Subject: Heavy handling robot for our machine builders

Hello,

We supply machine builders who put handling equipment into their own lines for engine castings, axle beams and stone slabs. They keep asking for a floor-mounted six-axis robot arm above the sizes we can offer. We would take 150 a year.

The arm has to carry 750 kg, gripper included, with the centre of gravity at the mounting face. Its reach is 3,601 mm from the turning axis to the wrist centre. It should swing through at least 270 degrees. The base, shoulder and elbow should each reach 45 degrees a second, and the wrist axes 50. It has to return to a taught point within 0.2 mm, and a power failure must not let the load drop.

Grippers are made for the ISO 9409-1 pattern with a 200 mm bolt circle and a 160 mm pilot. They also need compressed air at 6 bar. The control cabinet stands apart, has a 400 V three-phase supply and isn't part of this order.

The robot stands on a concrete factory floor. Everything fixed to the floor must fit in a square of 2.2 m, and the whole delivery, floor fixing included, may weigh 7 t at most. Expect dust, hose water and 10 to 55 °C, so we need IP65.

Our builders can pay about €150,000 for the arm without its cabinet. How you make it, and with whom, is up to you.

Regards,
Purchasing, handling equipment

---

**What 750 kg at 3.6 m asks of each joint**

The load weighs 7.36 kN. The flange face lies 372 mm past the wrist centre, so with the arm stretched out the load sits 1.97 m from the elbow and 3.37 m from the shoulder. At the elbow it takes 7.36 × 1.97 = 14.5 kN m. The forearm and wrist bring that to about 22 kN m by estimate. At the shoulder, arm and load together ask about 58 kN m.

The load puts 7.36 × 0.372 = 2.7 kN m on the wrist bend, and the hand's own weight brings that to about 3. The base axis lifts nothing, but has to turn 750 × 3.97² = 11,800 kg m² of load, and about twice that with the arm.

**Carrying the shoulder without a heavier robot**

Two 48 N m motors through 333:1 at 85% hold 27.2 kN m. Motors alone would have to be 2.1 times as strong. A dead weight 1 m behind the shoulder would need 3.6 t to give 35 kN m, and the delivery would weigh 9.8 t against the 7 t allowed.

A gas-loaded cylinder does it with about 100 kg. Bore 110 and rod 50 leave 7,540 mm². At 145 bar, with the link arm level, it pulls 109 kN on a lever of 325 mm: 35 kN m. That leaves the motors 23 kN m. With the link arm leaning right back and the forearm level to the rear, they hold about 25. Upright, the crank points almost at the cylinder's pivot, so the pull hardly disturbs the arm. Two 5-litre accumulators keep the pressure between 100 and 162 bar, or 187 in a quick move. The charge is set by gauge at the site's working temperature.

**Two motors on each main axis**

One 96 N m motor per main axis would mean fewer motors. But I want the link arm held on both sides: the base axis can put 58 kN m of side moment into it, and carrier faces 550 mm apart turn that into about 105 kN a side. So the shoulder has two 430 mm reducers, each with its own motor. The near one is driven by a shaft through the far one's hollow input.

With that motor chosen, the base and elbow use it too. One type in six places is 900 a year, which serves the price.

| Axis | Total ratio | Held at standstill, kN m | Needed, kN m | Speed, °/s |
|---|---|---|---|---|
| Base | 284:1 | 23.1 | acceleration only | 58 |
| Shoulder | 333:1 | 27.2 | 25 | 50 |
| Elbow | 333:1 | 27.2 | 22 | 50 |
| Wrist roll | 300:1 | 6.9 | about 3 | 60 |
| Wrist bend | 299:1 | 6.9 | about 3 | 60 |
| Flange | 235:1 | 5.4 | load's offset | 72 |

All of these speeds need 3,000 rpm or less. Peaks are 2.5 times the held torque, so the base reaches full speed in about 0.5 s, the motors' own rotors included. The reducers are bought cycloidal units with their own main bearings, which saves a separate bearing at most joints.

**Wrist motors behind the elbow**

Motors in the hand would be simpler to connect. But each is 240 mm long before its shaft, and three weigh 69 kg. Moving them from the wrist to the arm's tail, some 2.05 m, takes 1.4 kN m off the elbow and gets them away from hot or wet work.

The price is three concentric shafts, mitre gears and belts. The inner rod is 20 mm thick and spans about 1.5 m between its end bearings; without more support it would whirl near 1,080 rpm, and it runs at about 2,400. Bushes at mid-span tie the shafts together, which should lift the whirling speed to about 3,400 rpm.

**Iron where stiffness counts**

The column, link arm, arm housing, extension, fork and swivel housing are hollow ductile-iron sand castings, and so is the base frame. At 150 a year the patterns pay, while welded boxes would need many fitted plates, stress relief and the same milling. Aluminium would be lighter but would bend about 2.4 times as much at the same section.

The link arm has 26 mm walls. At its 400 mm waist about 34 kN m gives only 11 MPa, so stiffness sets the wall. Most machined faces carry 3 mm of stock, and only seats and holes are cut. The shoulder's gear case and the fork's two covers, which carry less, are cast in A356. Spur gears are 16MnCr5, hobbed, hardened and ground in the bore. Boxes are cut and folded sheet, which needs no tooling.

**Holding it to the floor**

The worst moment comes when the shoulder brakes a falling arm: 68 kN m of motor peak plus 35 from the cylinder. With the shoulder 600 mm out, that makes about 135 kN m at the base.

A crossed-roller ring with an 800 mm raceway takes it. Eight M24 bolts, a pair on each side 644 mm out from the axis, see at most about 54 kN each. Below them an octagonal steel plate, 2,000 mm across flats and 60 mm thick, spreads the moment over 24 anchors, with about 13 kN on the worst one. But the 68 is after gear losses, and in braking these add to the motors' 2 × 120 × 333 = 80 kN m. So the moment and these loads have to be worked out again, and from them the anchors' depth and the concrete they need.

**Cables through a turning base**

Cables outside the column would have to wrap through 300 degrees and would get caught. They rise through a tube on the base axis instead, with a 96 mm bore. A clamp under the base's deck and an insert at the tube's top hold the set, and between them it hangs untied. At least 480 mm lies on the axis, so 150 degrees each way is 312 degrees a metre. Cables and hose are bought for 360.

From there the set bends through the link arm's hub and climbs past the elbow in a sleeve. The air hose runs on to a box on the arm, where a spring draws the loop back, and then to a coupling behind the wrist.

**Building and servicing it**

The base stands on an open stand. Ring, base reducer and column go on first, then the link arm between the cheeks, the far reducer from outside, the cylinder without pressure, the forearm and the wrist. Cables follow. The robot is set on its anchored plate last.

Motors come off with their pinions or pulleys. Changing the main cable set is harder: the base clamp is closed from below, so the robot has to be lifted off its plate.

**Check against the brief**

The changes asked for under power failure are not yet in the model below, and it can't be released until all of them are.

- **750 kg: not yet shown at standstill; the moving duty is to be tested.** The shoulder uses up to 25 and the elbow 22 of 27.2 kN m. But the 25 rests on estimated masses, and motors are usually rated at 40 °C and give less at 55. Both must be settled before release; if they eat the margin, the shoulder needs stronger motors. Lasting motor torque falls to about half at full speed, so full load at full reach must be a short part of the cycle. The reducers' maker has to confirm that duty.
- **Reach: met.** 600 + 1,400 + √(1,600² + 65²) = 3,601 mm.
- **Swing: met,** with 300 degrees against 270.
- **Speeds: met by the gearing; to be tested with full load at full reach.** 50 degrees a second or more on the main axes and 60 or more on the wrist, against 45 and 50.
- **Power failure: met for a standing arm while the cylinder is charged; to be tested from full speed.** The shoulder brakes hold 2 × 70 × 333 = 46.6 kN m against 25, the elbow's the same against 22, and the wrist bend's 36 × 299 = 10.8 against about 3. An arm that is moving down runs on before they stop it, and the end stops catch an axis only at jogging speed. Each stop must be made to catch its axis at full speed with full load, at the base about ½ × 28,000 × 1.01² = 14,300 J with the motors' rotors and gears; the force on the castings has to be worked out, and longer buffers may cost some swing. With the gas lost and full load at full reach, 58 kN m could slip them, so the gauge belongs in the daily check. The shoulder brakes must hold that alone, which takes 58,000 / (2 × 333) = 87 N m each before any margin; they will stop the arm harder, so the moment at the base has to be worked out again. The wrist brakes act through belts, and a broken belt would free its axis. The belts must be proved strong enough for the motors' peak torque and be changed at a set age, and the handbook must keep people clear of wherever the hand and its load could swing.
- **0.2 mm repeatability: to be tested.** Gear play at the base alone is worth about 0.13 mm at the wrist centre if a point is approached from both sides.
- **Gripper pattern: met.** Eleven M16 threads and a pin hole on 200 mm, with a 160 mm pilot.
- **Air at 6 bar: to be tested.** The hose's twist rating needs its maker's word. The supply ends at a coupling about 0.5 m behind the wrist centre, so the gripper's builder would add the last hose; the buyer has still to be asked.
- **Floor space: met.** 2.0 m square, against 2.2.
- **Mass: met.** 4,740 kg plus 1,550 kg of plate is 6,290 kg, against 7,000.
- **IP65 and 10 to 55 °C: to be tested.** Motor heat at 55 °C is the main doubt. The cylinder's gas is another: charged at 10 °C, its 187 bar would be 187 × 328 / 283 = 217 at 55 °C, over the barrel's 200. The right charge for each temperature must be worked out.
- **Price: not costed; quotes are needed before release.** Shared motors, sand castings, bought reducers and folded sheet serve it.

Two weak spots remain. At the end of the shoulder's travel the cable trunk passes the cylinder's valve block by only about 11 mm, so it must be clamped without slack. And the fork's root may hide a shrink void beside its gear chamber, so the first castings should be sectioned there.

design.py (build123d, millimetres) builds the pieces and their assembly, and ends with product, the parts list, where each made piece names the folder of its shop programs. Its other words: bodies: what moves as one, the first standing still; joins: how the copies of a body hold; joints: a tree, each at 0 in the pose drawn; loops: pins that close a linkage; couples: gears, screws, belts and cables; order: each copy with the way it comes from, and how far; show: about six seconds of the product at work; stands: false if it is held, hung or bolted down; mounted: what a wall, door or bench holds; yearly: how many are made in a year; spec: the ratings, loads, sizes and flows of such a product; drives: what moves each axis; tools: tool points with their payload; harnesses: wires and cables with their ends, holds and runs, cut to length. Part 1 of 4:

FILE: design.py
"""Six-axis heavy-duty robot arm with the long forearm: 750 kg at 3,601 mm, nine motors, counterbalanced shoulder."""

from collections import defaultdict
from contextlib import contextmanager
from functools import cache
from math import acos, asin, atan2, cos, degrees, hypot, pi, radians, sin, sqrt, tan
from typing import NamedTuple

from build123d import *


# ---------------------------------------------------------------- kinds of feature

WAYS = {"+X": ((1, 0, 0), (0, 1, 0)), "-X": ((-1, 0, 0), (0, -1, 0)), "+Y": ((0, 1, 0), (1, 0, 0)),
        "-Y": ((0, -1, 0), (1, 0, 0)), "+Z": ((0, 0, 1), (1, 0, 0)), "-Z": ((0, 0, -1), (1, 0, 0))}
PITCH = {3: 0.5, 4: 0.7, 5: 0.8, 6: 1, 8: 1.25, 10: 1.5, 12: 1.75, 16: 2, 20: 2.5, 24: 3}  # ISO 261
CLEARANCE = {3: 3.4, 4: 4.5, 5: 5.5, 6: 6.6, 8: 9, 10: 11, 12: 13.5, 16: 17.5, 20: 22, 24: 26}  # ISO 273
COUNTERBORE = {5: 9.5, 6: 11, 8: 15, 10: 18, 12: 20, 16: 26, 20: 33}  # DIN 974
KEY_PLAY = 0.04  # on the width of a hub's keyway
CENTRE = ((0, 0),)


def facing(way, x=0, y=0, z=0):
    """The plane through a point that looks along an axis."""
    return Plane((x, y, z), x_dir=WAYS[way][1], z_dir=WAYS[way][0])


def polar(radius, angle):
    return radius * cos(radians(angle)), radius * sin(radians(angle))


def circle_of(diameter, count, first=0):
    return tuple(polar(diameter / 2, first + 360 * k / count) for k in range(count))


def swung(spots, angle, radius=0):
    """Spots set out by a radius and then swung about the centre."""
    c, s = polar(1, angle)
    return tuple(((x + radius) * c - y * s, (x + radius) * s + y * c) for x, y in spots)


def corners(x, y):
    return (x, y), (-x, y), (-x, -y), (x, -y)


def disc(diameter, x=0, y=0):
    return ((x, y, diameter / 2),)


def oblong(x0, x1, y0, y1, r):
    return (x1 - r, y1 - r, r), (x0 + r, y1 - r, r), (x0 + r, y0 + r, r), (x1 - r, y0 + r, r)


class Holes(NamedTuple):
    """Holes that go in against the plane's normal. kind: drill, tap, ream or spot (flat bottom); sink: the diameter of a 90 degree countersink."""
    plane: Plane
    spots: tuple
    d: float
    depth: float
    kind: str = "drill"
    through: bool = False
    fine: float = 0
    sink: float = 0

    @property
    def pitch(self):
        return self.fine or PITCH[self.d]

    @property
    def core(self):
        return round(self.d - self.pitch, 2)

    @property
    def drilled(self):
        return self.depth + (3 * self.pitch if self.kind == "tap" else 0)


class Seat(NamedTuple):
    """A milled floor in the plane, cleared to a height. The outline is a run of circles (x, y, r) joined by tangents.
    hollow: a diameter with no metal in it; spigot: one that is left standing; wall: the outline is a finished wall;
    behind: the floor is cut from its far side, through the hollow or, round a spigot, past the rim."""
    plane: Plane
    outline: tuple
    height: float
    hollow: float = 0
    spigot: float = 0
    wall: bool = False
    behind: bool = False


class Screws(NamedTuple):
    """Screws whose heads bear on the plane; grip is the way from there to the tapped face."""
    plane: Plane
    spots: tuple
    size: int
    length: int
    grip: float

    def clear(self, above=0):
        return Holes(self.plane.offset(above), self.spots, CLEARANCE[self.size], self.grip + above, through=True)

    def sunk(self, depth):
        return Holes(self.plane.offset(depth), self.spots, COUNTERBORE[self.size], depth, "spot")

    def tapped(self, through=0):
        depth = through or self.length - self.grip + 2 * PITCH[self.size]
        return Holes(self.plane.offset(-self.grip), self.spots, self.size, depth, "tap", bool(through))

    def on(self, frame):
        """The same screws, seen from where their own frame stands."""
        return self._replace(plane=Plane(frame.location * self.plane.location))


class Turned(NamedTuple):
    """Steps (diameter, length) from z = 0 up; grooves (root diameter, from, to, outside); threads (d, pitch, from, to, male)."""
    outside: tuple
    inside: tuple = ()
    grooves: tuple = ()
    threads: tuple = ()
    chamfer: float = 0.5

    @property
    def length(self):
        return sum(step[1] for step in self.outside)


class Gear(NamedTuple):
    """A spur gear with its teeth from z = 0 to width, and a hub above them."""
    module: int
    teeth: int
    width: float
    bore: float
    hub: tuple = ()
    keyed: bool = True

    @property
    def radius(self):
        return self.module * self.teeth / 2

    @property
    def blank(self):
        steps = ((self.module * (self.teeth + 2), self.width), *([self.hub] if self.hub else []))
        return Turned(steps, ((self.bore, sum(step[1] for step in steps)),))


class Pulley(NamedTuple):
    """A pulley for a toothed belt of 8 pitch, from z = 0 up; hub: its length past the teeth; key_play: on its keyway's width."""
    teeth: int
    bore: int
    flanged: bool = True
    hub: float = 0
    key_play: float = KEY_PLAY

    @property
    def radius(self):
        return 4 * self.teeth / pi - 0.8


class Reducer(NamedTuple):
    """A cycloidal unit: the carrier's face is z = 0, the rest lies below. flange: diameter, depth of its face, thickness.
    shaft: the input, which starts at shaft_z; key: diameter, from and to of its key or keyway."""
    ratio: int
    kg: int
    d: float
    length: float
    carrier: float
    flange: tuple
    case_screws: Screws
    carrier_screws: Screws
    shaft: Turned
    shaft_z: float
    key: tuple


class Motor(NamedTuple):
    """A servomotor: the flange's face is z = 0, the shaft points up."""
    name: str
    kg: int
    square: float
    length: float
    pilot: float
    circle: float
    screw: int
    shaft: float
    stub: float


class Tray(NamedTuple):
    """A sheet with its four sides folded up, by outside sizes; lip: flanges turned outward on the two sides along y."""
    length: float
    width: float
    height: float
    sheet: float
    lip: float = 0


# ---------------------------------------------------------------- axes

PLATE_FLATS, PLATE_T, PLATE_BREAK = 2000, 60, 2
A2_OUT, A2_UP, LINK, A4_UP, FOREARM, WRIST = 600, 1100, 1400, 65, 1600, 372
A2_Z = PLATE_T + A2_UP
A1_POSE, A2_POSE, A3_POSE = 3, -90, 90
RANGES = {"A1": (-150 - A1_POSE, 150 - A1_POSE), "A2": (-130 - A2_POSE, 17.5 - A2_POSE), "A3": (-110 - A3_POSE, 145 - A3_POSE),
          "A4": (-350, 350), "A5": (-118, 118), "A6": (-350, 350)}
# These are the controller's limits. Buffers stand 0.5 to 4 degrees past those of A1 to A3; 4.5 past that of A5, the swivel housing meets the fork.
# The stops catch an axis at jogging speed; from full speed the drives must brake it.
# The gauge cartridges by which the axes are zeroed are left off
SPEEDS = {"A1": 58, "A2": 50, "A3": 50, "A4": 60, "A5": 60, "A6": 72}

STOCK = 3  # on cast faces that are machined
REGISTER = 4  # depth of the recess that centres a reducer's carrier
PLAY = 0.06  # off the diameter of a spigot or a sliding shaft
TIGHT = 0.04  # on the diameter of a pressed shaft
SHRUNK = 0.07  # on the diameter of a bush, a cap or a large seat
BEARING_FIT = 0.01  # k5
SEAM = 0.2  # between the sides of a folded box
EDGE = 0.8  # lead-in of milled seats
# Edges that a hand meets are broken; where no program does it, they are filed at the bench
BREAK, SHEET_BREAK, FINE_BREAK = 0.5, 0.3, 0.2  # on milled pieces, on sheet, and on the lips of turned grooves
CAST_BREAK = 1.5  # what is left of a cast chamfer once its face is machined

# ---------------------------------------------------------------- motors and gears

# Flanges and shafts after IEC 60072: FF215 with a 38 shaft, FF165 with a 32 shaft.
MAIN_MOTOR = Motor("AC servomotor 400 V 8 kW 48 N m 3000 rpm, 24 V holding brake 70 N m, resolver", 42, 192, 300, 180, 215, 12, 38, 64)
WRIST_MOTOR = Motor("AC servomotor 400 V 5 kW 27 N m 3000 rpm, 24 V holding brake 36 N m, resolver", 23, 155, 240, 130, 165, 10, 32, 79)
MAIN_TORQUE, WRIST_TORQUE, EFFICIENCY, OVERLOAD = 48, 27, 0.85, 2.5  # lasting torques at standstill; at 3,000 rpm they fall to 25 and 16 N m
MOTOR_WALL, MOTOR_COLLAR, MOTOR_FLANGE = 20, 24, 14
SOCKET_HEIGHT, SOCKET_REACH = 28, 26
KEYS = {20: (6, 6, 3.5, 18), 32: (10, 8, 5, 70), 35: (10, 6, 3, 16), 38: (10, 8, 5, 56), 40: (12, 8, 5, 25),
        50: (10, 6, 2.5, 16), 65: (12, 8, 5, 25), 150: (20, 8, 4, 28)}  # DIN 6885, the low form in tubes: width, height, sunk, usual length

MAIN_PINION = Gear(4, 20, 30, 38, (58, 34))
A1_WHEEL = Gear(4, 70, 30, 150)
HOLLOW_WHEEL = Gear(4, 36, 30, 65)
SHAFT_WHEEL = Gear(4, 36, 30, 40, (52, 3))
MOTOR_PULLEY = Pulley(36, 32, flanged=False, key_play=0.2)  # the shaft's end screw clamps it between the spacers; the key is its safeguard
LEG_PULLEY = Pulley(28, 20, hub=3)
PLAIN_LEG_PULLEY = LEG_PULLEY._replace(flanged=False)  # the belt slides on and off over this one
SHAFT_PULLEYS = {"A4": Pulley(42, 50), "A5": Pulley(42, 35), "A6": Pulley(42, 20)}
PULLEY_W, BELT_W, BELT_T = 25, 21, 2.5
WRIST_CENTRES, LEG_CENTRES = 115.75, 336  # belts 544 and 896 long; the second is bought selected for its fixed centres
BELT_SHIFT = 1  # room round a wrist motor's pilot: the motor is shifted on its screws to tension the belt
LEG_GEAR = Gear(3, 28, 22, 20 + BEARING_FIT - TIGHT, (29, 6))
FAR_IDLER = Gear(3, 72, 22, 47, keyed=False)
LEG_WHEEL = Gear(3, 52, 22, 20)
MITRE_MODULE, SMALL_MITRE, LARGE_MITRE = 3, 20, 32
BACKLASH = 0.2
SHIM, TUBE_SHIM = (20 + PLAY, 28, 2), (35 + PLAY, 45, 1)  # DIN 988: they carry the mitre gears' thrust and set their backlash
A1_CENTRES = MAIN_PINION.radius + A1_WHEEL.radius
MAIN_CENTRES = MAIN_PINION.radius + SHAFT_WHEEL.radius
A1_MOTOR_ANGLES, PAIR_ANGLES = (36, 180), (0, 180)
A1_SOCKET_TURN, A1_SWIVEL = -90, 70  # the sockets stand on the motors' flanks, clear of the cable tube, and look toward it
WRIST_MOTOR_ANGLES = {"A4": 90, "A5": 210, "A6": 330}  # seen from behind
WRIST_SWIVELS = (90, -90, -55)
WRIST_PLANE_STEP = PULLEY_W + 2


def motor_screws(motor, plane, spots):
    """The four screws of each motor; spots are (x, y, turn)."""
    holes = tuple((x + u, y + v) for x, y, turn in spots for u, v in circle_of(motor.circle, 4, 45 + turn))
    return Screws(plane.offset(MOTOR_FLANGE), holes, motor.screw, 30, MOTOR_FLANGE)


A1_MOTORS = tuple((*polar(A1_CENTRES, a), a - 90) for a in A1_MOTOR_ANGLES)
MOTOR_PAIR = tuple((*polar(MAIN_CENTRES, a), 0) for a in PAIR_ANGLES)
WRIST_MOTORS = tuple((*polar(WRIST_CENTRES, a), turn) for a, turn in zip(WRIST_MOTOR_ANGLES.values(), (0, 180, 180)))

# ---------------------------------------------------------------- reducers
# Every gear chamber runs in oil. Its flat joints, under covers, motors and reducers, are closed with flange sealant

# Ovals over a carrier's screws: angle, radius, half length, half width, and the screws (outward, along).
CHEEK_OVALS = ((108, 128, 138, 70, ((20, -48), (24, -16), (24, 16), (20, 48), (-16, -34), (-16, 0), (-16, 34))),
               (210, 156, 146, 52, ((-2, -66), (0, -33), (2, 0), (0, 33), (-2, 66))),
               (316, 130, 116, 74, ((18, -48), (24, -16), (24, 16), (18, 48), (-16, -34), (-16, 0), (-16, 34))))
HEAD_OVALS = tuple((angle, 124, 100, 56, ((0, -62), (0, 62), *corners(21, 21))) for angle in (88, 208, 328))
CHEEK_Y, OVAL_DEPTH, FAR_CHEEK_Y = -425, 24, (290, 325)
A1_FACE, A2_NEAR_FACE, A2_FAR_FACE, A3_FACE = 429, -360, 190, -304  # the carriers' faces
A4_FACE, A5_FACE, A6_FACE = -406, 136, 310  # from the wrist centre


def in_ovals(ovals):
    return tuple(spot for angle, radius, _, _, spots in ovals for spot in swung(spots, angle, radius))


def above(z):
    return facing("+Z", z=z)


def below(z):
    return facing("-Z", z=z)


# Ratios, inputs and the carriers' screws
A1_GEAR = Reducer(81, 240, 500, 200, 424, (624, 54, 40), Screws(above(-54), circle_of(570, 16), 16, 70, 40),
                  Screws(above(71), tuple(polar(184, a) for a in (*range(223, 354, 13), *range(82, 135, 13))), 20, 100, 71),
                  Turned(((160, 216), (150 + SHRUNK, 30)), ((132, 246),)), -198, (150, 19, 47))
A2_NEAR_GEAR = Reducer(185, 165, 430, 170, 376, (524, 8, 40), Screws(above(-25), circle_of(476, 16, 11.25), 16, 50, 23),
                       Screws(above(39), in_ovals(CHEEK_OVALS), 16, 65, 39),
                       Turned(((80, 150),), ((40, 50), (20, 100))), -168, (40, -168, -118))
A2_FAR_GEAR = Reducer(185, 155, 430, 170, 376, (530, 135, 30), Screws(above(-100), circle_of(476, 16), 16, 100, 65),
                      Screws(below(-40), circle_of(300, 16), 20, 70, 40),
                      Turned(((65 + TIGHT, 30), (80, 158)), ((47, 188),)), -208, (65, -206, -181))
A3_GEAR = Reducer(185, 180, 460, 150, 400, (596, 34, 35), Screws(above(-34), circle_of(544, 24), 20, 65, 35),
                  Screws(above(40), in_ovals(HEAD_OVALS), 20, 70, 40),
                  Turned(((80, 130),), ((40, 50), (20, 80))), -148, (40, -148, -98))
A4_GEAR = Reducer(257, 58, 300, 130, 260, (360, 10, 28), Screws(above(-23), circle_of(330, 16, 11.25), 12, 35, 15),
                  Screws(above(104), tuple(polar(105, a + b) for a in (90, 270) for b in range(-44, 45, 22)), 16, 130, 104),
                  Turned(((70, 110),), ((50 + PLAY, 40), (40, 70))), -128, (50, -128, -88))
A5_GEAR = Reducer(138, 40, 270, 104, 232, (332, 79, 25), Screws(below(-91.5), circle_of(302, 16, 11.25), 12, 35, 12.5),
                  Screws(below(-25), circle_of(176, 10), 16, 50, 25),
                  Turned(((20 + TIGHT, 22), (44, 92))), -130, (20, -128, -110))
A6_GEAR = Reducer(201, 36, 236, 110, 200, (296, 10, 48), Screws(above(-35), circle_of(266, 16, 11.25), 10, 40, 23),
                  Screws(above(18), circle_of(128, 12), 16, 45, 18),
                  Turned(((20 + TIGHT, 25), (35 + BEARING_FIT, 51), (40, 197))), -289, (20, -286, -268))
A1_SEAT, A2_NEAR_SEAT, A2_FAR_SEAT = above(A1_FACE), facing("-Y", y=A2_NEAR_FACE), facing("-Y", y=A2_FAR_FACE)
A3_SEAT, A4_SEAT, A5_SEAT, A6_SEAT = facing("-Y", y=A3_FACE), facing("+X", A4_FACE), facing("-Y", y=A5_FACE), facing("+X", A6_FACE)

# ---------------------------------------------------------------- plate and base frame
# A row of a lofted body: place along it, from and to across, from and to the other way, corner radii at the two ends across.

ANCHOR_FLATS = 1780
ANCHORS = tuple(spot for k in range(8) for spot in swung([(0, ANCHOR_FLATS * tan(pi / 8) * (j / 3 - 0.5)) for j in range(3)], 45 * k, ANCHOR_FLATS / 2))
BASE_SKIRT = ((63, 682, 320), (88, 678, 320), (118, 654, 322), (160, 590, 350), (210, 530, 420), (290, 488, 470), (415, 472, 469))  # z, half, corner
BASE_ROOM = ((50, 622, 300), (88, 616, 300), (116, 596, 305), (152, 548, 335), (208, 490, 400), (255, 462, 432), (292, 448, 440))
BASE_BOLTS = Screws(above(90), tuple(s for a, y in ((0, 112), (90, 112), (180, 250), (270, 112)) for s in swung(((0, -y), (0, y)), a, 644)), 24, 70, 30)
BASE_PINS = ((0, -640), (0, 640))
BASE_PAD = (624, 676, 290)  # from, to, half length
BASE_DECK, BASE_RIM = 335, 912
BUTTRESS = ((110, 400, 616, -134, 134, 16, 16), (419, 458, 540, -72, 72, 12, 12))
BUTTRESS_POCKET = ((172, 542, 720, -106, 106, 8, 8), (378, 478, 720, -64, 64, 8, 8))
DUCT_X, DUCT_TOP = -668, 300
DUCT = ((63.5, -796, -400, -192, 192, 24, 24), (DUCT_TOP + STOCK, -790, -410, -186, 186, 20, 20))
DUCT_MOUTH, DUCT_ROOM = oblong(-740, -596, -104, 104, 30), oblong(-762, -380, -158, 158, 30)
BASE_EARTH = (20, -140)  # from the duct's middle
BASE_CLAMP_AT, BASE_CLAMP_Z, BASE_CLAMP_SEAT = (270, 172), 105, 294  # radius and angle, height of the cables, spot face under the deck
SLEW_D = (670, 800, 900)  # bore, raceway, outside
FOOT_Z, FOOT_T, FOOT_D = A1_FACE - REGISTER, 23, 916
SLEW_SCREWS = Screws(above(BASE_DECK + 60), circle_of(720, 24, 7.5), 16, 100, 60)
FOOT_SCREWS = Screws(above(FOOT_Z + FOOT_T), circle_of(862, 32), 16, 50, FOOT_T)
STOP_BLOCK = (62, 76, 96)
STOP_X, STOP_Z, STOP_BUFFER_Z = 503, 416, 74
STOP_SCREWS = Screws(above(STOP_BLOCK[2] - 18), ((-15, 0), (15, 0)), 16, 100, STOP_BLOCK[2] - 18)

# ---------------------------------------------------------------- rotating column

COLUMN = ((440, -404, 404, -404, 404, 401, 401), (490, -402, 404, -402, 402, 399, 396), (570, -404, 424, -407, 398, 396, 360),
          (670, -410, 490, -420, 378, 390, 255), (780, -400, 600, CHEEK_Y, 345, 378, 125), (900, -355, 728, CHEEK_Y, 322, 362, 42),
          (960, -320, 789, CHEEK_Y, 318, 350, 26), (1040, -255, 847, CHEEK_Y, 318, 330, 20), (1100, -188, 868, CHEEK_Y, 318, 312, 20),
          (1160, -110, 875, CHEEK_Y, 318, 290, 20), (1220, -15, 868, CHEEK_Y, 318, 260, 20), (1280, 100, 847, CHEEK_Y, 318, 220, 20),
          (1325, 200, 820, CHEEK_Y, 318, 180, 22), (1360, 290, 789, CHEEK_Y, 318, 140, 26), (1390, 380, 751, CHEEK_Y, 318, 100, 32),
          (1412, 455, 710, CHEEK_Y, 318, 70, 40), (1427, 522, 666, -422, 315, 45, 36), (1434, 572, 624, -412, 305, 20, 20))
COLUMN_ROOM = ((468, -345, 345, -345, 345, 342, 342), (530, -366, 372, -368, 364, 360, 345), (670, -374, 440, -380, 342, 355, 230),
               (780, -364, 545, -380, 309, 338, 110), (900, -316, 672, -378, 284, 322, 40), (1040, -208, 800, -377, 280, 290, 20),
               (1160, -55, 830, -377, 280, 250, 20), (1250, 110, 815, -377, 280, 195, 20))
HORN = ((-868, 1070, 1200, -80, 80, 50, 12), (-830, 1000, 1198, -100, 100, 70, 12), (-740, 915, 1188, -124, 124, 85, 12),
        (-430, 700, 1155, -214, 214, 120, 12), (-100, 600, 1128, -268, 268, 140, 12), (60, 600, 1120, -276, 276, 140, 12))
HORN_ROOM = ((-840, 1080, 1500, -54, 54, 40, 12), (-805, 1015, 1500, -76, 76, 50, 12), (-730, 948, 1500, -97, 97, 60, 12),
             (-430, 738, 1500, -186, 186, 90, 12), (-100, 640, 1500, -240, 240, 110, 12), (200, 640, 1500, -262, 262, 110, 12))
COLUMN_MOUTH = ((1000, 258, 30), (260, 228, 60), (10, 160, 60), (10, -170, 60), (215, -304, 80), (1000, -354, 30))
CRADLE_Z, CRADLE_NOTCH = 842, (oblong(480, 760, -222, -90, 20), 798)
CHEEK_WINDOW = ((76, 848, 42), (-8, 915, 46), (-70, 752, 56))
CHEEK_RELIEFS = (27, 166, 256)  # between the ovals, on the inner face
HORN_WINDOW = ((-600, 1010, 20), (-668, 1020, 16), (-610, 945, 20))
CABLE_PORT = (290, 790, 100)  # x, z, diameter
A1_DECK, A1_PAD, A1_CHAMBER = 500, 535, 484
STOP_LUG = (163, oblong(380, 528, -27, 27, 12), 472, 532)  # angle, outline, from, to
PIVOT = (-760, 1090)
PIVOT_BOSS, PIN_D, EYE_W = (118, 136), 50, 70
CRANK, LUG_R, LUG_Y, BACK_STOP_ANGLE = 340, 62, (-80, 38, 84), 223

# ---------------------------------------------------------------- link arm

HUB_R, HEAD_R, LINK_WALL, LINK_EDGE = 305, 228, 26, 24
LINK_WAIST = ((430, 226), (680, 207), (920, 200), (1160, 208))  # z, half width
LINK_NEAR = ((150, -315), (430, -352), (640, -410), (850, -468), (1100, -516), (1260, -530))  # z, y
LINK_FAR = ((100, 95), (430, -22), (650, -116), (850, -208), (1060, -290), (1270, -335))
LINK_NECK, HEAD_NECK = 424, 436
GROOVE_R, GROOVE_Y, GROOVE_ANGLES = 252, (-272, 38), (158, 357)
CABLE_SLOT_Y, CABLE_SLOT_ANGLES, CABLE_Y = (-184, -96), (146, 312), -140
LINK_WINDOW = ((-8, 865, 58), (14, 700, 34))
BUFFER_BOSS = (31, -156, 345, 48)  # angle above level, y, radius of its face, half height
ANVIL_R = 329  # where the column's buffer meets that boss, 1 degree past the range
HAND_HOLE = (-244, 390, 110)  # x of its face, z, diameter
CONDUIT_Y, CONDUIT_CLAMP_Z, CONDUIT_BOSS_Y = -598, 1000, -512

# ---------------------------------------------------------------- arm and extension

ARM_REAR, ARM_FRONT = -315, 840
ARM = ((ARM_REAR - STOCK, -210, 210, -147, 279, 130, 130), (-270, -218, 230, -162, 302, 125, 125), (-120, -222, 240, -168, 313, 120, 120),
       (120, -214, 240, -168, 313, 125, 125), (300, -190, 238, -164, 307, 170, 170), (440, -216, 234, -165, 300, 216, 216), (580, -232, 232, -167, 297, 229, 229))
ARM_ROOM = ((-284, -186, 198, -128, 268, 98, 98), (-120, -192, 210, -138, 282, 104, 92), (100, -186, 210, -138, 282, 104, 96), (270, -166, 208, -136, 279, 135, 135),
            (440, -188, 206, -138, 273, 190, 190), (620, -206, 206, -141, 271, 203, 203), (720, -198, 198, -133, 263, 195, 195), (788, -183, 183, -118, 248, 180, 180))
ARM_BARREL = ((0, 566), (238, 566, 1), (239, 742, 16), (217, 746, 3), (207, ARM_FRONT + STOCK, 8), (0, ARM_FRONT + STOCK))  # r, x, round
ELBOW_DISC = ((0, 0), (225, 0, 60), (302, 70, 50), (302, 238, 8), (0, 238))  # r, distance from the middle plane, round
A3_BOSS_D, A3_BOSS_Y, A3_CHAMBER_Y, A3_BEARING_Y, WRIST_CHAMBER_X = 470, 270, 192, 199, -222
STOP_RIB, STOP_RIB_ANGLES = ((280, 190), (344, 196, 8), (344, 266, 6), (304, 266), (304, 226), (280, 226)), (-21, 56)
BAR_X, BAR_Y, BAR_Z = 334, -268, 108
BAR = (50, 10, 280, 72, 70)  # width, thickness, length, foot, tab
POSTS, POST_TOP = ((-110, -45), (575, -45)), 376
EXTENSION_LENGTH = FOREARM + A4_FACE - sum(A4_GEAR.flange[1:]) - ARM_FRONT
EXTENSION_R, EXTENSION_SPIGOT = (194, 180), 180
EXTENSION_SCREWS = Screws(above(32), circle_of(226, 16, 11.25), 20, 65, 32)
WRIST_PLATE = oblong(-206, 206, -208, 210, 126)
WRIST_PLATE_SCREWS = Screws(above(MOTOR_WALL), ((-112, 165), (112, 165), (-184, 55), (184, 55), (-105, -172), (105, -172), (0, -182)), 12, 40, MOTOR_WALL)
A3_PLATE_SCREWS = Screws(above(MOTOR_WALL), tuple(polar(212, a + b) for a in (90, 270) for b in (-51, -17, 17, 51)), 12, 40, MOTOR_WALL)
WRIST_PLATE_PINS, A3_PLATE_PINS = ((-158, 118), (52, -178)), ((0, 212), (20, -211))
GEAR_CASE_H, GEAR_CASE_ROOF, GEAR_CASE_PAD = 101, 18, oblong(-216, 216, -104, 104, 30)
GEAR_CASE_R, GEAR_CASE = 266, ((264, 48, 10), (250, 57, 12), (0, 64))
PAIR_CHAMBER = ((MAIN_CENTRES, 0, 60), (0, 0, 86), (-MAIN_CENTRES, 0, 60), (0, 0, 86))

# ---------------------------------------------------------------- wrist

FORK_REAR, FORK_FACE = A4_FACE - REGISTER, -270
APEX = -LEG_CENTRES  # of the mitre gears in the fork's root
FORK_ROOT = ((0, FORK_REAR - STOCK), (182, FORK_REAR - STOCK, 4), (204, -335, 150), (178, FORK_FACE, 10), (0, FORK_FACE))
FORK_ROOM = ((0, -382), (166, -382, 6), (176, -338, 100), (162, -296, 6), (0, -296))
NEAR_LEG, NEAR_LEG_Y, NEAR_POCKET_Y = oblong(-404, 120, -72, 72, 52), (-135, -205), -168
NEAR_POCKET = ((0, 0, 50), (APEX, 0, 50))
FAR_LEG, FAR_LEG_Y = ((0, 0, 190), (-290, 60, 78), (APEX, 0, 71), (-290, -60, 78)), (148, 240)
FAR_POCKET = ((0, 0, 164), (-290, 60, 52), (APEX, 0, 52), (-290, -60, 52))
FAR_LEG_ROOM = ((-120, 122, 22), (-310, 78, 30), (-310, -78, 30), (-120, -122, 22))
NEAR_COVER_T, NEAR_PANEL_X, FAR_COVER_T = 35, -256, 48
NEAR_COVER_SCREWS = Screws(above(28), tuple((x, y) for x in (-180, -110, -40, 30) for y in (-60, 60)), 6, 40, 28)
NEAR_TAIL_SCREWS = Screws(above(26), ((-236, -60), (-236, 60)), 8, 40, 26)
NEAR_NOSE_SCREWS = Screws(above(25), ((90, -35), (90, 35)), 12, 40, 25)
FAR_COVER_SCREWS = Screws(above(26), (*(polar(178, a) for a in (-100, -60, -20, 20, 60, 100)), (-145, -151), (-145, 151), (-255, -131), (-255, 131), (-342, -96), (-342, 96)), 8, 40, 26)
FAR_IDLER_X = APEX + LEG_GEAR.radius + FAR_IDLER.radius
DOME_X = 68
DOME = ((0, -78), (120, -66, 90), (186, 40, 110), (196, A5_FACE - 2, 14), (0, A5_FACE - 2))
DOME_ROOM = ((0, -50), (104, -41, 70), (160, 48, 70), (165, 94, 8), (0, 94))
SWIVEL_FRONT = A6_FACE - sum(A6_GEAR.flange[1:])
SWIVEL_LIP = 160
SWIVEL_BARREL = ((0, -20), (96, -20, 70), (124, 140, 200), (145, 222, 4), (SWIVEL_LIP, 222, 6))
TRUNNION_BOSS, TRUNNION_Y = ((62, 0, 64), (0, 0, 74)), -130
BAND_X, BAND_T, BAND_R, BAND_EAR = 332, 12, 138, (176, 26)
BAND_BORE, BAND_Z = 256, BAND_X - A6_FACE + REGISTER  # the band lies in a groove
FLANGE = Turned(((276, 16), (260, 50)), ((A6_GEAR.carrier, REGISTER), (90, 18), (160, 44)), ((BAND_BORE, BAND_Z - 0.3, BAND_Z + BAND_T + 0.3, True),), chamfer=2)
FLANGE_HOLES = circle_of(200, 12, 90)  # the 200 circle of ISO 9409-1: its 12 H7 pin hole, then eleven M16

# ---------------------------------------------------------------- shafts and cartridges

INSERT = (51, 118, 36)  # bore, outside, length
TUBE_INSERT = (INSERT[0], 102, 30)
TUBE_DROP, TUBE_FLANGE_T, TUBE_NECK = 290, 10, 240  # below the column's deck, on it, and above: the neck carries the insert between the A1 motors
CABLE_TUBE = Turned(((128, TUBE_DROP - 74), (130 - PLAY, 74), (158, TUBE_FLANGE_T), (108, TUBE_NECK)),
                    ((96, TUBE_DROP + TUBE_FLANGE_T + TUBE_NECK - TUBE_INSERT[2]), TUBE_INSERT[1:]), chamfer=1)
TUBE_SCREWS = Screws(above(TUBE_FLANGE_T), tuple(polar(72, a) for a in (108, 248, 328)), 6, 20, TUBE_FLANGE_T)
A2_SHAFT = Turned(((40 - PLAY, 50), (45, 560), (40 + TIGHT, 64)), chamfer=1)
A3_SHAFT = Turned(((40 - PLAY, 50), (48, 337), (40 + 2 * BEARING_FIT, 50.5)), chamfer=1)
GUARD_TUBE = Turned(((60 - PLAY, 370),), ((50, 370),), chamfer=1)
CARTRIDGE = Turned(((70 - PLAY, 110), (96, 10)), ((42, 12), (36, 94), (42, 14)))
FAR_CARTRIDGE = Turned(((105 - PLAY, 159), (131, 10)), ((42, 12), (36, 143), (42, 14)))
CROSS_SHAFT = Turned(((20 + BEARING_FIT, 39), (25, 94), (20 + BEARING_FIT, 40)))
FAR_CROSS_SHAFT = Turned(((20 + BEARING_FIT, 35), (25, 143), (20 + BEARING_FIT, 40)))
IDLER_PIN = Turned(((20 + TIGHT, 20), (26, 4), (20 + BEARING_FIT, 22)))
# The concentric wrist shafts: diameter, bore, rear end and front end from the elbow, the two keys (middle, length)
A4_TUBE = (50, 41.4, -257, FOREARM + A4_FACE - 88, ((-244, 20), (FOREARM + A4_FACE - 108, 32)))
A5_TUBE = (35, 25.4, -284, FOREARM + APEX - 48, ((-271, 20), (FOREARM + APEX - 58, 16)))
NEEDLE_SEAT = (26, 18)  # HK2016, in each end of the A5 tube
NEEDLE_SPANS = [(z, z + NEEDLE_SEAT[1]) for z in (0, A5_TUBE[3] - A5_TUBE[2] - NEEDLE_SEAT[1])]
A6_ROD = (20, 0, -327, FOREARM + APEX - 21, ((-298, 18), (FOREARM + APEX - 33, 18)))
TUBE_NEEDLE_SEAT = (42, 42)  # HK3516 in the A4 tube, which takes the pull of the A5 belt
TAIL_BEARING_SEAT = 42.04  # G7: the motor plate slides over the A6 rod's 6004, whose outer ring bears a standing load
STEADY_X, STEADY_LENGTH = 460, 25  # bushes at mid-span: together the shafts whirl above 3,400 rpm, and run at 2,570


def cartridge_screws(cartridge):
    return Screws(above(cartridge.length - 5.5), circle_of(cartridge.outside[1][0] - 13, 4, 45), 5, 14, 4.5)


# ---------------------------------------------------------------- counterbalance
# Bore 110, rod 50: 7,540 mm2. The stroke of 492 drives 3.7 l of oil against 9.7 l of nitrogen, from 100 bar upright to 162 (187 in a quick move).
# With the link arm level it pulls with 109 kN and takes 35 kN m of the 58 that arm and load ask of the shoulder

BALANCER_SPAN = hypot(A2_OUT - CRANK - PIVOT[0], A2_Z - PIVOT[1])
EYE_R, EYE_LENGTH, EYE_STUD, BUSH_D = 52, 95, 42, 60
GUIDE_W, PISTON_GUIDES, ROD_GUIDE, ROD_SEALS = 9.7, (4, 26.3), 30, (12, 45)  # the second rod seal is the wiper
BARREL = Turned(((135, 625),), ((116, 30), (114, 6), (110, 553), (114, 6), (116, 24), (118, 6)), threads=((116, 2, 0, 30, False), (116, 2, 595, 619, False)))
CYLINDER_CAP = Turned(((36, EYE_STUD), (135, 20), (116, 28)), grooves=((32.8, 37, EYE_STUD, True), (112.8, 62, 67, True)), threads=((36, 2, 0, 37, True), (116, 2, 67, 90, True)), chamfer=1.5)
GLAND = Turned(((116, 28), (135, 25)), ((50.4, 53),), ((112.8, 23, 28, True), *[(56, z, z + 5, False) for z in ROD_SEALS], (53, ROD_GUIDE, ROD_GUIDE + GUIDE_W, False)),
               ((116, 2, 0, 23, True),), 1.5)
PISTON = Turned(((109.6, 40),), ((36, 35), (38, 5)), ((104, 17.5, 22.5, True), *[(107, z, z + GUIDE_W, True) for z in PISTON_GUIDES]), ((36, 2, 0, 35, False),))
PISTON_ROD = Turned(((36, 40), (50 - PLAY, 740), (36, EYE_STUD)), grooves=((32.8, 35, 40, True), (32.8, 780, 785, True)), threads=((36, 2, 0, 35, True), (36, 2, 785, 822, True)), chamfer=1.5)
VALVE_BLOCK, VALVE_BLOCK_T = oblong(-158, 158, -106, 35, 14), 40
ACCUMULATORS, OIL_WAY, OIL_D, BREATHER = ((-112, -84), (112, -84)), (0, -42), 14, (46, 0)
VALVE_SCREWS = Screws(above(VALVE_BLOCK_T), corners(36, 26), 8, 55, VALVE_BLOCK_T)
PIVOT_PIN = Turned(((PIN_D - PLAY, 2 * PIVOT_BOSS[1]), (84, 8)), chamfer=1)
CRANK_PIN = Turned(((PIN_D - PLAY, LUG_Y[2] - LUG_Y[0]), (84, 8)), chamfer=1)
PIN_SCREWS = Screws(above(8), circle_of(68, 3, 60), 6, 20, 8)

# ---------------------------------------------------------------- boxes, brackets and guides

BOX, BOX_X = Tray(364, 330, 224, 3, 24), -556
PANEL_SCREWS = Screws(above(BOX.sheet), tuple((x, y) for x in (-196, 196) for y in (-135, 0, 135)), 5, 10, BOX.sheet)
MOTOR_SOCKETS, DATA_SOCKET, AIR_INLET, EARTH_STUD = ((-80, 10), (0, 10), (80, 10)), (140, 60), (-140, -10), (140, -50)
BOARD, BOARD_Y, STANDOFF = (250, 84, 1.6), 108, 12
BOARD_HOLES = (*corners(119, 36), (0, 36), *[(x, -21) for x in (-66, 0, 66)])
BOARD_SOCKETS = tuple(22 * (k - 4.5) for k in range(10))  # nine resolvers and the data line
SOCKET_PEGS = (*[(x + u, -37.42) for x in BOARD_SOCKETS[:9] for u in (-2.36, 2.36)], (BOARD_SOCKETS[9], -37.42))  # Micro-Fit 3.0
HOOD, HOOD_AT, FLOOR_T = Tray(780, 360, 100, 2), (222, 80), 8
PILLARS = corners(366, 156)
HOSE_Y, SPARE_Y, HOSE_Z = -112, 136, 52  # in the hose box
GUIDE_BLOCK, GUIDE_X = (72, 84, 30), 300
RETURN_SPRING = (62, 4, 26, 420, 340)  # outside, wire, coils, free and fitted length
SPRING_SEAT = Turned(((74, 20), (54 + SHRUNK, 12)), ((44, 32),))
CABLE_BRACKET = (70, 10, 540, 76)  # width, thickness, height, foot
CABLE_BRACKET_AT, SHOULDER_HOLD_Z = (200, -212, 520), 1000
BUFFER, EARTH_COLLAR = (40, 28), 8
CLAMPS = {"Trunk clamp": (40, 67), "Link clamp": (40, 170), "Elbow clamp": (32, 56), "Branch clamp": (24, 60), "Conduit clamp": (40, 46),
          "Flank clamp": (40, CONDUIT_BOSS_Y - CONDUIT_Y), "Base clamp": (INSERT[0], BASE_CLAMP_SEAT - BASE_CLAMP_Z)}  # bore, height of its middle
BAR_GUIDE = (66, 58)

# ---------------------------------------------------------------- shapes that the pieces are built from


def tangents(outline):
    """For each circle of an outline, the straight from it to the next."""
    lines = []
    for (x0, y0, r0), (x1, y1, r1) in zip(outline, (*outline[1:], outline[0])):
        out = degrees(atan2(y1 - y0, x1 - x0) - acos((r0 - r1) / hypot(x1 - x0, y1 - y0)))
        u, v = polar(1, out)
        lines.append(((x0 + r0 * u, y0 + r0 * v), (x1 + r1 * u, y1 + r1 * v)))
    return lines


def face_of(outline):
    with BuildSketch() as sketch:
        if len(outline) == 1:
            with Locations(outline[0][:2]):
                Circle(outline[0][2])
        else:
            lines = tangents(outline)
            with BuildLine():
                for (a, b), (c, _) in zip(lines, (*lines[1:], lines[0])):
                    TangentArc(b, c, tangent=Line(a, b) % 1)
            make_face()
    return sketch.face()


def slab(plane, outline, z0, z1, edge=0):
    """An outline extruded along the plane's normal, both rims rounded."""
    with BuildPart() as part:
        extrude(plane.offset(z0) * face_of(outline), z1 - z0, dir=plane.z_dir)
        if edge:
            rims = part.faces().sort_by(Axis(plane.origin, plane.z_dir))
            fillet(rims[0].edges() + rims[-1].edges(), edge)
    return part.solid()


def rod(plane, d, z0, z1, edge=0, at=(0, 0)):
    return slab(plane, disc(d, *at), z0, z1, edge)


def revolved(points, plane=Plane.XY, angles=(0, 360)):
    """A section of points (r, z) or (r, z, corner radius), revolved about the plane's normal."""
    with BuildPart() as part:
        with BuildSketch(Plane.XZ) as sketch:
            Polygon(*[p[:2] for p in points], align=None)
            for r, z, corner in (p for p in points if len(p) == 3):
                fillet(sketch.vertices().sort_by_distance((r, z, 0))[0], corner)
        revolve(axis=Axis.Z, revolution_arc=angles[1] - angles[0])
    return plane.location * Rot(0, 0, angles[0]) * part.solid()


def cast_rim(r, face, way, stock=STOCK):
    """Two points (r, z) of a section: the cast chamfer, from the rim to the stock on a face that looks along way."""
    return (r, face - way * CAST_BREAK), (r - CAST_BREAK - stock, face + way * stock)


def ring(inner, outer, z0, z1, plane=Plane.XY, angles=(0, 360)):
    return revolved(((inner / 2, z0), (outer / 2, z0), (outer / 2, z1), (inner / 2, z1)), plane, angles)


def evenly(rows, count):
    """Rows at even steps, on curves that pass through the given ones without overshooting."""
    steps = [hypot(b[0] - a[0], max(abs(v - u) for u, v in zip(a[1:5], b[1:5]))) for a, b in zip(rows, rows[1:])]
    rates = [[(v - u) / h for u, v in zip(a, b)] for a, b, h in zip(rows, rows[1:], steps)]
    slopes = [rates[0], *([2 * p * q / (p + q) if p * q > 0 else 0 for p, q in zip(a, b)] for a, b in zip(rates, rates[1:])), rates[-1]]
    for i in range(count):
        s, k = i * sum(steps) / (count - 1), 0
        while k < len(steps) - 1 and s > steps[k]:
            s, k = s - steps[k], k + 1
        t, h = s / steps[k], steps[k]
        yield [(1 + 2 * t) * (1 - t) ** 2 * a + t * (1 - t) ** 2 * h * p + t * t * (3 - 2 * t) * b + t * t * (t - 1) * h * q
               for a, b, p, q in zip(rows[k], rows[k + 1], slopes[k], slopes[k + 1])]


def lofted(rows, plane=Plane.XY):
    """A smooth body through rounded rectangles."""
    sections = []
    for s, u0, u1, v0, v1, a, b in evenly(rows, 2 * len(rows)) if len(rows) > 2 else rows:
        outline = (u1 - b, v1 - b, b), (u0 + a, v1 - a, a), (u0 + a, v0 + a, a), (u1 - b, v0 + b, b)
        sections.append(plane.offset(s) * face_of(outline))
    with BuildPart() as part:
        loft(sections)
    return part.solid()


def ovals(plane, table, z0, z1, edge=0):
    with BuildPart() as part:
        with BuildSketch(plane.offset(z0)):
            for angle, radius, long, wide, _ in table:
                with Locations(polar(radius, angle)):
                    Ellipse(long, wide, rotation=angle + 90)
        extrude(amount=z1 - z0)
        if edge:
            fillet(part.edges().filter_by(GeomType.ELLIPSE), edge)
    return part.solids()


def cut(*solids):
    add(list(solids), mode=Mode.SUBTRACT)


def blend(part, solid, radius, mode=Mode.ADD):
    """Adds or removes a solid, and rounds the edges where it meets the part."""
    add(solid, mode=mode)
    fillet(part.edges(Select.NEW), radius)


def tools_of(feature):
    """What drills or cutters take away for one feature."""
    if isinstance(feature, Holes):
        r, depth = feature.d / 2, feature.depth
        if feature.through or feature.kind == "spot":
            depth += 0.5 * feature.through
            section = [(r, -depth), (0, -depth)]
        else:
            core = feature.core / 2 if feature.kind == "tap" else r
            step = [(r, -depth), (core, -depth)] if core < r else []
            section = [*step, (core, -feature.drilled), (0, -feature.drilled - 0.6 * core * (core <= 12.5))]
        mouth = [(feature.sink / 2 + 0.5, 0.5), (r, r - feature.sink / 2)] if feature.sink else [(r, 0.5)]
        hole = revolved([(0, 0.5), *mouth, *section])
        return [feature.plane.location * Pos(*spot) * hole for spot in feature.spots]
    if len(feature.outline) > 1:
        return [slab(feature.plane, feature.outline, 0, feature.height)]
    (x, y, r), top, inner = feature.outline[0], feature.height, feature.spigot / 2
    rim = [(r, top - EDGE), (r + EDGE, top)] if feature.wall else [(r, top)]
    return [feature.plane.location * Pos(x, y) * revolved([(inner, 0), (r, 0), *rim, (inner, top)])]


def machine(features):
    """Takes seats, counterbores and holes from the part."""
    add([tool for feature in features for tool in tools_of(feature)], mode=Mode.SUBTRACT, clean=False)


def stepped(steps, chamfer, side):
    """The outline (r, z) of steps from z = 0 up, with the standing corners chamfered; side is 1 outside and -1 inside."""
    points, z = [], 0
    for k, (d, length) in enumerate(steps):
        low, high = (chamfer if n in (-1, len(steps)) or side * (d - steps[n][0]) > 3 * chamfer else 0 for n in (k - 1, k + 1))
        points += [(d / 2 - side * low, z)] * bool(low) + [(d / 2, z + low), (d / 2, z + length - high)] + [(d / 2 - side * high, z + length)] * bool(high)
        z += length
    return points


def turned(shape):
    inside = stepped(shape.inside, shape.chamfer, -1) or [(0, 0), (0, shape.length)]
    with BuildPart() as part:
        add(revolved(stepped(shape.outside, shape.chamfer, 1) + inside[::-1]))
        for root, z0, z1, outer in shape.grooves:
            cut(ring(root, 2 * root, z0, z1) if outer else rod(Plane.XY, root, z0, z1))
    return part.solid()


def carrier_seat(gear, plane, outside, hollow=0):
    """The face and the register that take a reducer's carrier, whose face lies in the plane."""
    floor = Plane(plane.origin, plane.x_dir, -plane.z_dir)
    return [Seat(floor.offset(REGISTER), disc(outside), STOCK + 1, hollow), Seat(floor, disc(gear.carrier), REGISTER, hollow, wall=True)]


def pilot_bore(plane, d, depth, at=(0, 0)):
    """A cored hole, finished from the plane down."""
    return Seat(plane.offset(-depth), disc(d, *at), depth, d - 2 * STOCK, wall=True)


def broken(solid, axis=Axis.Z, size=SHEET_BREAK, ends=(0, -1)):
    """The outer edges of the end faces along the axis are chamfered."""
    with BuildPart() as part:
        add(solid)
        chamfer([edge for end in ends for edge in part.faces().sort_by(axis)[end].outer_wire().edges()], size)
    return part.solid()


def machined(casting, features):
    with BuildPart() as part:
        add(casting)
        machine(features)
    return part.part


def grown(outline, by):
    return tuple((x, y, r + by) for x, y, r in outline)


def faced(plane, outline, hollow=0):
    """A cast face, milled flat a little past its outline."""
    return Seat(plane, grown(outline, 3), STOCK + 1, hollow)


def stud_hole(plane, through=0):
    """The M10 thread of a clamp or a buffer."""
    return Holes(plane, CENTRE, 10, through or 18, "tap", bool(through))


def plug_hole(plane, spots, through):
    return Holes(plane, spots, 16, through, "tap", True, 1.5)


# ---------------------------------------------------------------- plate and base frame

PLATE_CUTS = [Holes(above(PLATE_T), ANCHORS, 22, PLATE_T, through=True), BASE_BOLTS.tapped(PLATE_T), Holes(above(PLATE_T), BASE_PINS, 20, 30, "ream")]
DUCT_SCREWS = Screws(facing("+Z", DUCT_X, 0, DUCT_TOP + BOX.sheet), corners(84, 146), 8, 20, BOX.sheet)
STOP_SEAT = facing("+Z", STOP_X, 0, STOP_Z)
BASE_CLAMP = facing("-Z", *polar(*BASE_CLAMP_AT), BASE_CLAMP_SEAT)
PAD = oblong(*BASE_PAD[:2], -BASE_PAD[2], BASE_PAD[2], 20)
BASE_CUTS = [
    *[Seat(Plane((0, 0, PLATE_T), (*polar(1, a), 0), (0, 0, -1)), grown(PAD, 12), STOCK + 1) for a in range(0, 360, 90)],
    Seat(above(BASE_DECK), disc(SLEW_D[1]), 6, A1_GEAR.d - 2 * STOCK, wall=True), pilot_bore(above(BASE_DECK), A1_GEAR.d, 45),
    faced(above(DUCT_TOP), oblong(-790, -540, -186, 186, 14)), faced(STOP_SEAT, oblong(-45, 37, -72, 72, 12)),
    Holes(BASE_BOLTS.plane.offset(STOCK), BASE_BOLTS.spots, 50, STOCK, "spot"), BASE_BOLTS.clear(STOCK), Holes(below(PLATE_T), BASE_PINS, 20, 22, "ream"),
    SLEW_SCREWS.tapped(43), A1_GEAR.case_screws.on(A1_SEAT).tapped(43), DUCT_SCREWS.tapped(), STOP_SCREWS.on(STOP_SEAT).tapped(),
    Holes(facing("+Z", DUCT_X, 0, DUCT_TOP), (BASE_EARTH,), 6, 12, "tap"),
    Holes(BASE_CLAMP.offset(STOCK), CENTRE, 26, STOCK, "spot"), stud_hole(BASE_CLAMP),
]


def make_foundation_plate():
    with BuildPart() as part:
        with BuildSketch():
            RegularPolygon(PLATE_FLATS / 2, 8, major_radius=False, rotation=22.5)
        extrude(amount=PLATE_T)
        chamfer(part.faces().sort_by(Axis.Z)[-1].edges(), PLATE_BREAK)
        machine(PLATE_CUTS)
    return part.part


def squares(rows):
    return [(z, -half, half, -half, half, corner, corner) for z, half, corner in rows]


def cast_base_frame():
    with BuildPart() as part:
        add(lofted(squares(BASE_SKIRT)))
        # Cast chamfer on the skirt's lower edge
        z, half, corner = BASE_SKIRT[0]
        bevel = lofted(squares([(z + k, half - CAST_BREAK + k, corner - CAST_BREAK + k) for k in (-1, 6)]))
        cut(rod(Plane.XY, 3 * half, z - 1, z + 5) - bevel)
        add(lofted(BUTTRESS))
        cut(lofted(BUTTRESS_POCKET))
        add(lofted(DUCT))
        cut(lofted(squares(BASE_ROOM)).cut(*[rod(Plane.XY, 116, 66, 240, 6, spot) for spot in BASE_BOLTS.spots]))
        cut(rod(Plane.XY, BASE_RIM, BASE_DECK + 6, 500, 4), rod(Plane.XY, A1_GEAR.d - 2 * STOCK, 250, 400))
        # The cables' way from the connection box to the middle
        cut(slab(Plane.XY, DUCT_ROOM, 84, 266, 16))
        cut(slab(Plane.XY, DUCT_MOUTH, 250, 340))
        for angle in range(0, 360, 90):
            add(slab(Plane.XY.rotated((0, 0, angle)), PAD, PLATE_T - 2, 70))
        # Notches over the holding-down bolts
        for x, y in BASE_BOLTS.spots:
            u, v = polar(90, 90 * round(degrees(atan2(y, x)) / 90))
            cut(slab(Plane.XY, ((x, y, 38), (x + u, y + v, 54)), BASE_BOLTS.plane.origin.Z + STOCK, 260, 5))
    return part.part


def make_base_frame():
    return machined(cast_base_frame(), BASE_CUTS)


# ---------------------------------------------------------------- rotating column


def leaning(x, y, z, angle):
    """The plane through a point that looks forward, tilted up by an angle."""
    ahead, up = polar(1, angle)
    return Plane((x, y, z), x_dir=(0, 1, 0), z_dir=(ahead, 0, up))


SHOULDER = facing("+Z", A2_OUT, 0, A2_Z)
HORN_PLANE = Plane((0, 0, 0), x_dir=(0, 0, 1), z_dir=(1, 0, 0))
CHEEK, FAR_CHEEK = facing("-Y", A2_OUT, 0, A2_Z), facing("+Y", A2_OUT, 0, A2_Z)
PIVOT_FACES = [facing(way, PIVOT[0], 0, PIVOT[1]).offset(PIVOT_BOSS[1]) for way in ("+Y", "-Y")]
A1_PADS = [tuple((*swung([(x, y)], a, A1_CENTRES)[0], r) for x, y, r in oblong(-97, 97, -97, 97, 16)) for a in A1_MOTOR_ANGLES]
BACK_STOP = leaning(A2_OUT + polar(CRANK, BACK_STOP_ANGLE)[0], 66, A2_Z + polar(CRANK, BACK_STOP_ANGLE)[1], BACK_STOP_ANGLE - 90).offset(-LUG_R - BUFFER[1])
ANVIL_ANGLE = BUFFER_BOSS[0] - RANGES["A2"][1] - 1
ANVIL = leaning(A2_OUT + polar(ANVIL_R, ANVIL_ANGLE)[0], BUFFER_BOSS[1], A2_Z + polar(ANVIL_R, ANVIL_ANGLE)[1], ANVIL_ANGLE + 90).offset(-BUFFER_BOSS[3] - BUFFER[1])
DECK_PLUGS = (polar(128, 108), polar(128, 300))

BRACKET_SEAT = Plane(CABLE_BRACKET_AT, x_dir=(0, -1, 0), z_dir=(0, 0, 1))
BRACKET_SCREWS = Screws(above(CABLE_BRACKET[1]), ((56, -17), (56, 17)), 10, 30, CABLE_BRACKET[1])
COLUMN_CLAMP = facing("+Y", 290, 330, 1090)
CHEEK_SCREWS, DECK_SCREWS = A2_NEAR_GEAR.carrier_screws.on(CHEEK.offset(-A2_NEAR_FACE)), A1_GEAR.carrier_screws.on(A1_SEAT)
CHEEK_SEAT = faced(FAR_CHEEK.offset(A2_NEAR_FACE), disc(390))  # flat: the far cheek's bore alone centres the link arm
COLUMN_CUTS = [
    faced(below(FOOT_Z), disc(FOOT_D), 780), *carrier_seat(A1_GEAR, A1_SEAT, 496, 296),
    Seat(FOOT_SCREWS.plane, disc(FOOT_D + 4), 2, spigot=832, behind=True),
    *[faced(above(A1_PAD), pad) for pad in A1_PADS], *[pilot_bore(above(A1_PAD), MAIN_MOTOR.pilot, 10, spot[:2]) for spot in A1_MOTORS],
    Seat(above(A1_DECK), disc(162), STOCK + 1, 124), pilot_bore(above(A1_DECK), 130, 18),
    faced(FAR_CHEEK.offset(FAR_CHEEK_Y[1]), disc(540), 424), pilot_bore(FAR_CHEEK.offset(FAR_CHEEK_Y[1]), A2_FAR_GEAR.d, 39),
    Seat(CHEEK.offset(-FAR_CHEEK_Y[0]), disc(506), 3, A2_FAR_GEAR.d, behind=True),
    *[faced(face, disc(PIVOT_BOSS[0])) for face in PIVOT_FACES], faced(BRACKET_SEAT, oblong(-2, 80, -38, 38, 12)),
    *[pilot_bore(face, PIN_D, PIVOT_BOSS[1] - LUG_Y[1] + 1) for face in PIVOT_FACES],
    DECK_SCREWS.sunk(STOCK), DECK_SCREWS.clear(), CHEEK_SCREWS.sunk(2), CHEEK_SCREWS.clear(),
    Holes(below(FOOT_Z), FOOT_SCREWS.spots, CLEARANCE[16], FOOT_T, through=True),
    Holes(FAR_CHEEK.offset(FAR_CHEEK_Y[1]), A2_FAR_GEAR.case_screws.spots, CLEARANCE[16], FAR_CHEEK_Y[1] - FAR_CHEEK_Y[0], through=True),
    motor_screws(MAIN_MOTOR, above(A1_PAD), A1_MOTORS).tapped(), TUBE_SCREWS.on(above(A1_DECK)).tapped(A1_DECK - A1_CHAMBER),
    PIN_SCREWS.on(PIVOT_FACES[0]).tapped(), BRACKET_SCREWS.on(BRACKET_SEAT).tapped(), *map(stud_hole, (BACK_STOP, ANVIL, COLUMN_CLAMP)),
    Holes(above(A1_DECK + STOCK), DECK_PLUGS, 28, STOCK, "spot"), plug_hole(above(A1_DECK), DECK_PLUGS, A1_DECK - A1_CHAMBER),
]


def cast_rotating_column():
    side = facing("-Y")
    with BuildPart() as part:
        add(lofted(COLUMN))
        blend(part, lofted(HORN, HORN_PLANE), 10)
        r, half = PIVOT_BOSS[0] / 2, PIVOT_BOSS[1]
        add(revolved(((0, -half - STOCK), *cast_rim(r, -half, -1)[::-1], *cast_rim(r, half, 1), (0, half + STOCK)), facing("-Y", PIVOT[0], 0, PIVOT[1])))
        add(rod(COLUMN_CLAMP, 50, -40, 0, 4))
        cut(lofted(COLUMN_ROOM))
        cut(lofted(HORN_ROOM, HORN_PLANE))
        cut(slab(Plane.XY, COLUMN_MOUTH, CRADLE_Z, 1600, 25))
        cut(slab(Plane.XY, CRADLE_NOTCH[0], CRADLE_NOTCH[1], 900, 10))
        blend(part, slab(side, CHEEK_WINDOW, 290, 500), 6, Mode.SUBTRACT)
        cut(slab(side, HORN_WINDOW, -250, 250), rod(side, CABLE_PORT[2], -450, -200, at=CABLE_PORT[:2]))
        # Cheeks and pivot bosses
        add(rod(CHEEK, 390, -A2_NEAR_FACE - STOCK, 395))
        cut(rod(CHEEK, 156, 330, -A2_NEAR_FACE + 12, 5))
        cut(*[slab(CHEEK, tuple((*polar(r, a), 26) for r in (70, 156)), 330, -A2_NEAR_FACE + 20, 6) for a in CHEEK_RELIEFS])
        cut(*ovals(CHEEK, CHEEK_OVALS, -CHEEK_Y - OVAL_DEPTH, 480, 8))
        add(revolved(((0, 296), (270, 296, 4), *cast_rim(270, FAR_CHEEK_Y[1], 1), (0, FAR_CHEEK_Y[1] + STOCK)), FAR_CHEEK))
        cut(rod(FAR_CHEEK, A2_FAR_GEAR.d - 2 * STOCK, 250, 400))
        for face in PIVOT_FACES:
            add(rod(face, 100, LUG_Y[1] - PIVOT_BOSS[1], -8, 4))
        cut(rod(side, PIN_D - 2 * STOCK, -150, 150, at=PIVOT))
        # Foot, with the deck over the A1 gears
        rim = ((FOOT_D / 2, FOOT_Z - STOCK, 4), *cast_rim(FOOT_D / 2, FOOT_Z + FOOT_T, 1, STOCK / 2))
        add(revolved(((0, FOOT_Z - STOCK), *rim, (0, FOOT_Z + FOOT_T + STOCK / 2))))
        add(rod(Plane.XY, 414, 450, A1_DECK + STOCK, 4))
        for pad in A1_PADS:
            add(slab(Plane.XY, pad, 450, A1_PAD + STOCK))
        add(slab(BRACKET_SEAT, oblong(-2, 80, -38, 38, 12), -65, STOCK))
        add(rod(BACK_STOP, 58, -176, 0, 5))
        add(slab(ANVIL, oblong(-45, 45, -38, 22, 10), -42, 0, 4))
        cut(ring(490, 786, 400, FOOT_Z + 8), rod(Plane.XY, 316, 400, A1_CHAMBER, 4))
        cut(rod(Plane.XY, 130 - 2 * STOCK, 400, 520), slab(BRACKET_SEAT, oblong(16, 62, -20, 20, 12), -120, -42, 6))
        for x, y, _ in A1_MOTORS:
            cut(rod(Plane.XY, MAIN_MOTOR.pilot - 2 * STOCK, A1_DECK + 6, 560, 4, (x, y)))
            cut(rod(Plane.XY, 148, 400, 520, at=(x, y)))
        for way in (1, -1):
            add(slab(Plane.XY.rotated((0, 0, way * STOP_LUG[0])), *STOP_LUG[1:], 5))
    return part.part


def make_rotating_column():
    with BuildPart() as part:
        add(cast_rotating_column())
        machine([CHEEK_SEAT, *COLUMN_CUTS])
        chamfer(part.edges().filter_by(GeomType.CIRCLE).filter_by_position(Axis.Z, FOOT_Z - 0.1, FOOT_Z + 0.1).group_by(Edge.radius)[-1], BREAK)
    return part.part


# ---------------------------------------------------------------- link arm

HEAD = facing("-Y", z=LINK)
HEAD_SCREWS = A3_GEAR.carrier_screws.on(HEAD.offset(-A3_FACE))
HUB_FACE = A2_NEAR_SEAT.offset(-sum(A2_NEAR_GEAR.flange[1:]))
FRONT_STOP = leaning(0, BUFFER_BOSS[1], 0, BUFFER_BOSS[0]).offset(BUFFER_BOSS[2])
FRONT_BUFFERS = ((-21, 0), (21, 0))
CRANK_FACE = facing("+Y", -CRANK, LUG_Y[2])
HAND_FACE = facing("-X", HAND_HOLE[0], CABLE_Y, HAND_HOLE[1])
HAND_COVER_D, HAND_SCREWS = 160, Screws(above(8), circle_of(136, 4, 45), 8, 20, 8)
CONDUIT_BOSS, GUIDE_BOSS = facing("-Y", 0, CONDUIT_BOSS_Y, CONDUIT_CLAMP_Z), HEAD.offset(-LINK_NEAR[-1][1])
LINK_CUTS = [
    faced(HUB_FACE, disc(A2_NEAR_GEAR.flange[0]), 424)._replace(height=14), pilot_bore(HUB_FACE, A2_NEAR_GEAR.d, 46),
    *carrier_seat(A2_FAR_GEAR, A2_FAR_SEAT, LINK_NECK + 6, 54), pilot_bore(facing("+Y", y=A2_FAR_FACE), 60, 42),
    *carrier_seat(A3_GEAR, HEAD.offset(-A3_FACE), HEAD_NECK + 6, 130), faced(CRANK_FACE, disc(CRANK_PIN.outside[1][0] + 4))._replace(height=14), faced(HAND_FACE, disc(HAND_COVER_D), 100),
    *[pilot_bore(face, PIN_D, 49) for face in (CRANK_FACE, facing("-Y", -CRANK, LUG_Y[0]))], HEAD_SCREWS.sunk(STOCK), HEAD_SCREWS.clear(),
    A2_NEAR_GEAR.case_screws.on(A2_NEAR_SEAT).tapped(), A2_FAR_GEAR.carrier_screws.on(A2_FAR_SEAT).tapped(),
    PIN_SCREWS.on(CRANK_FACE).tapped(), HAND_SCREWS.on(HAND_FACE).tapped(),
    stud_hole(FRONT_STOP)._replace(spots=FRONT_BUFFERS), stud_hole(CONDUIT_BOSS), stud_hole(GUIDE_BOSS, LINK_WALL),
]
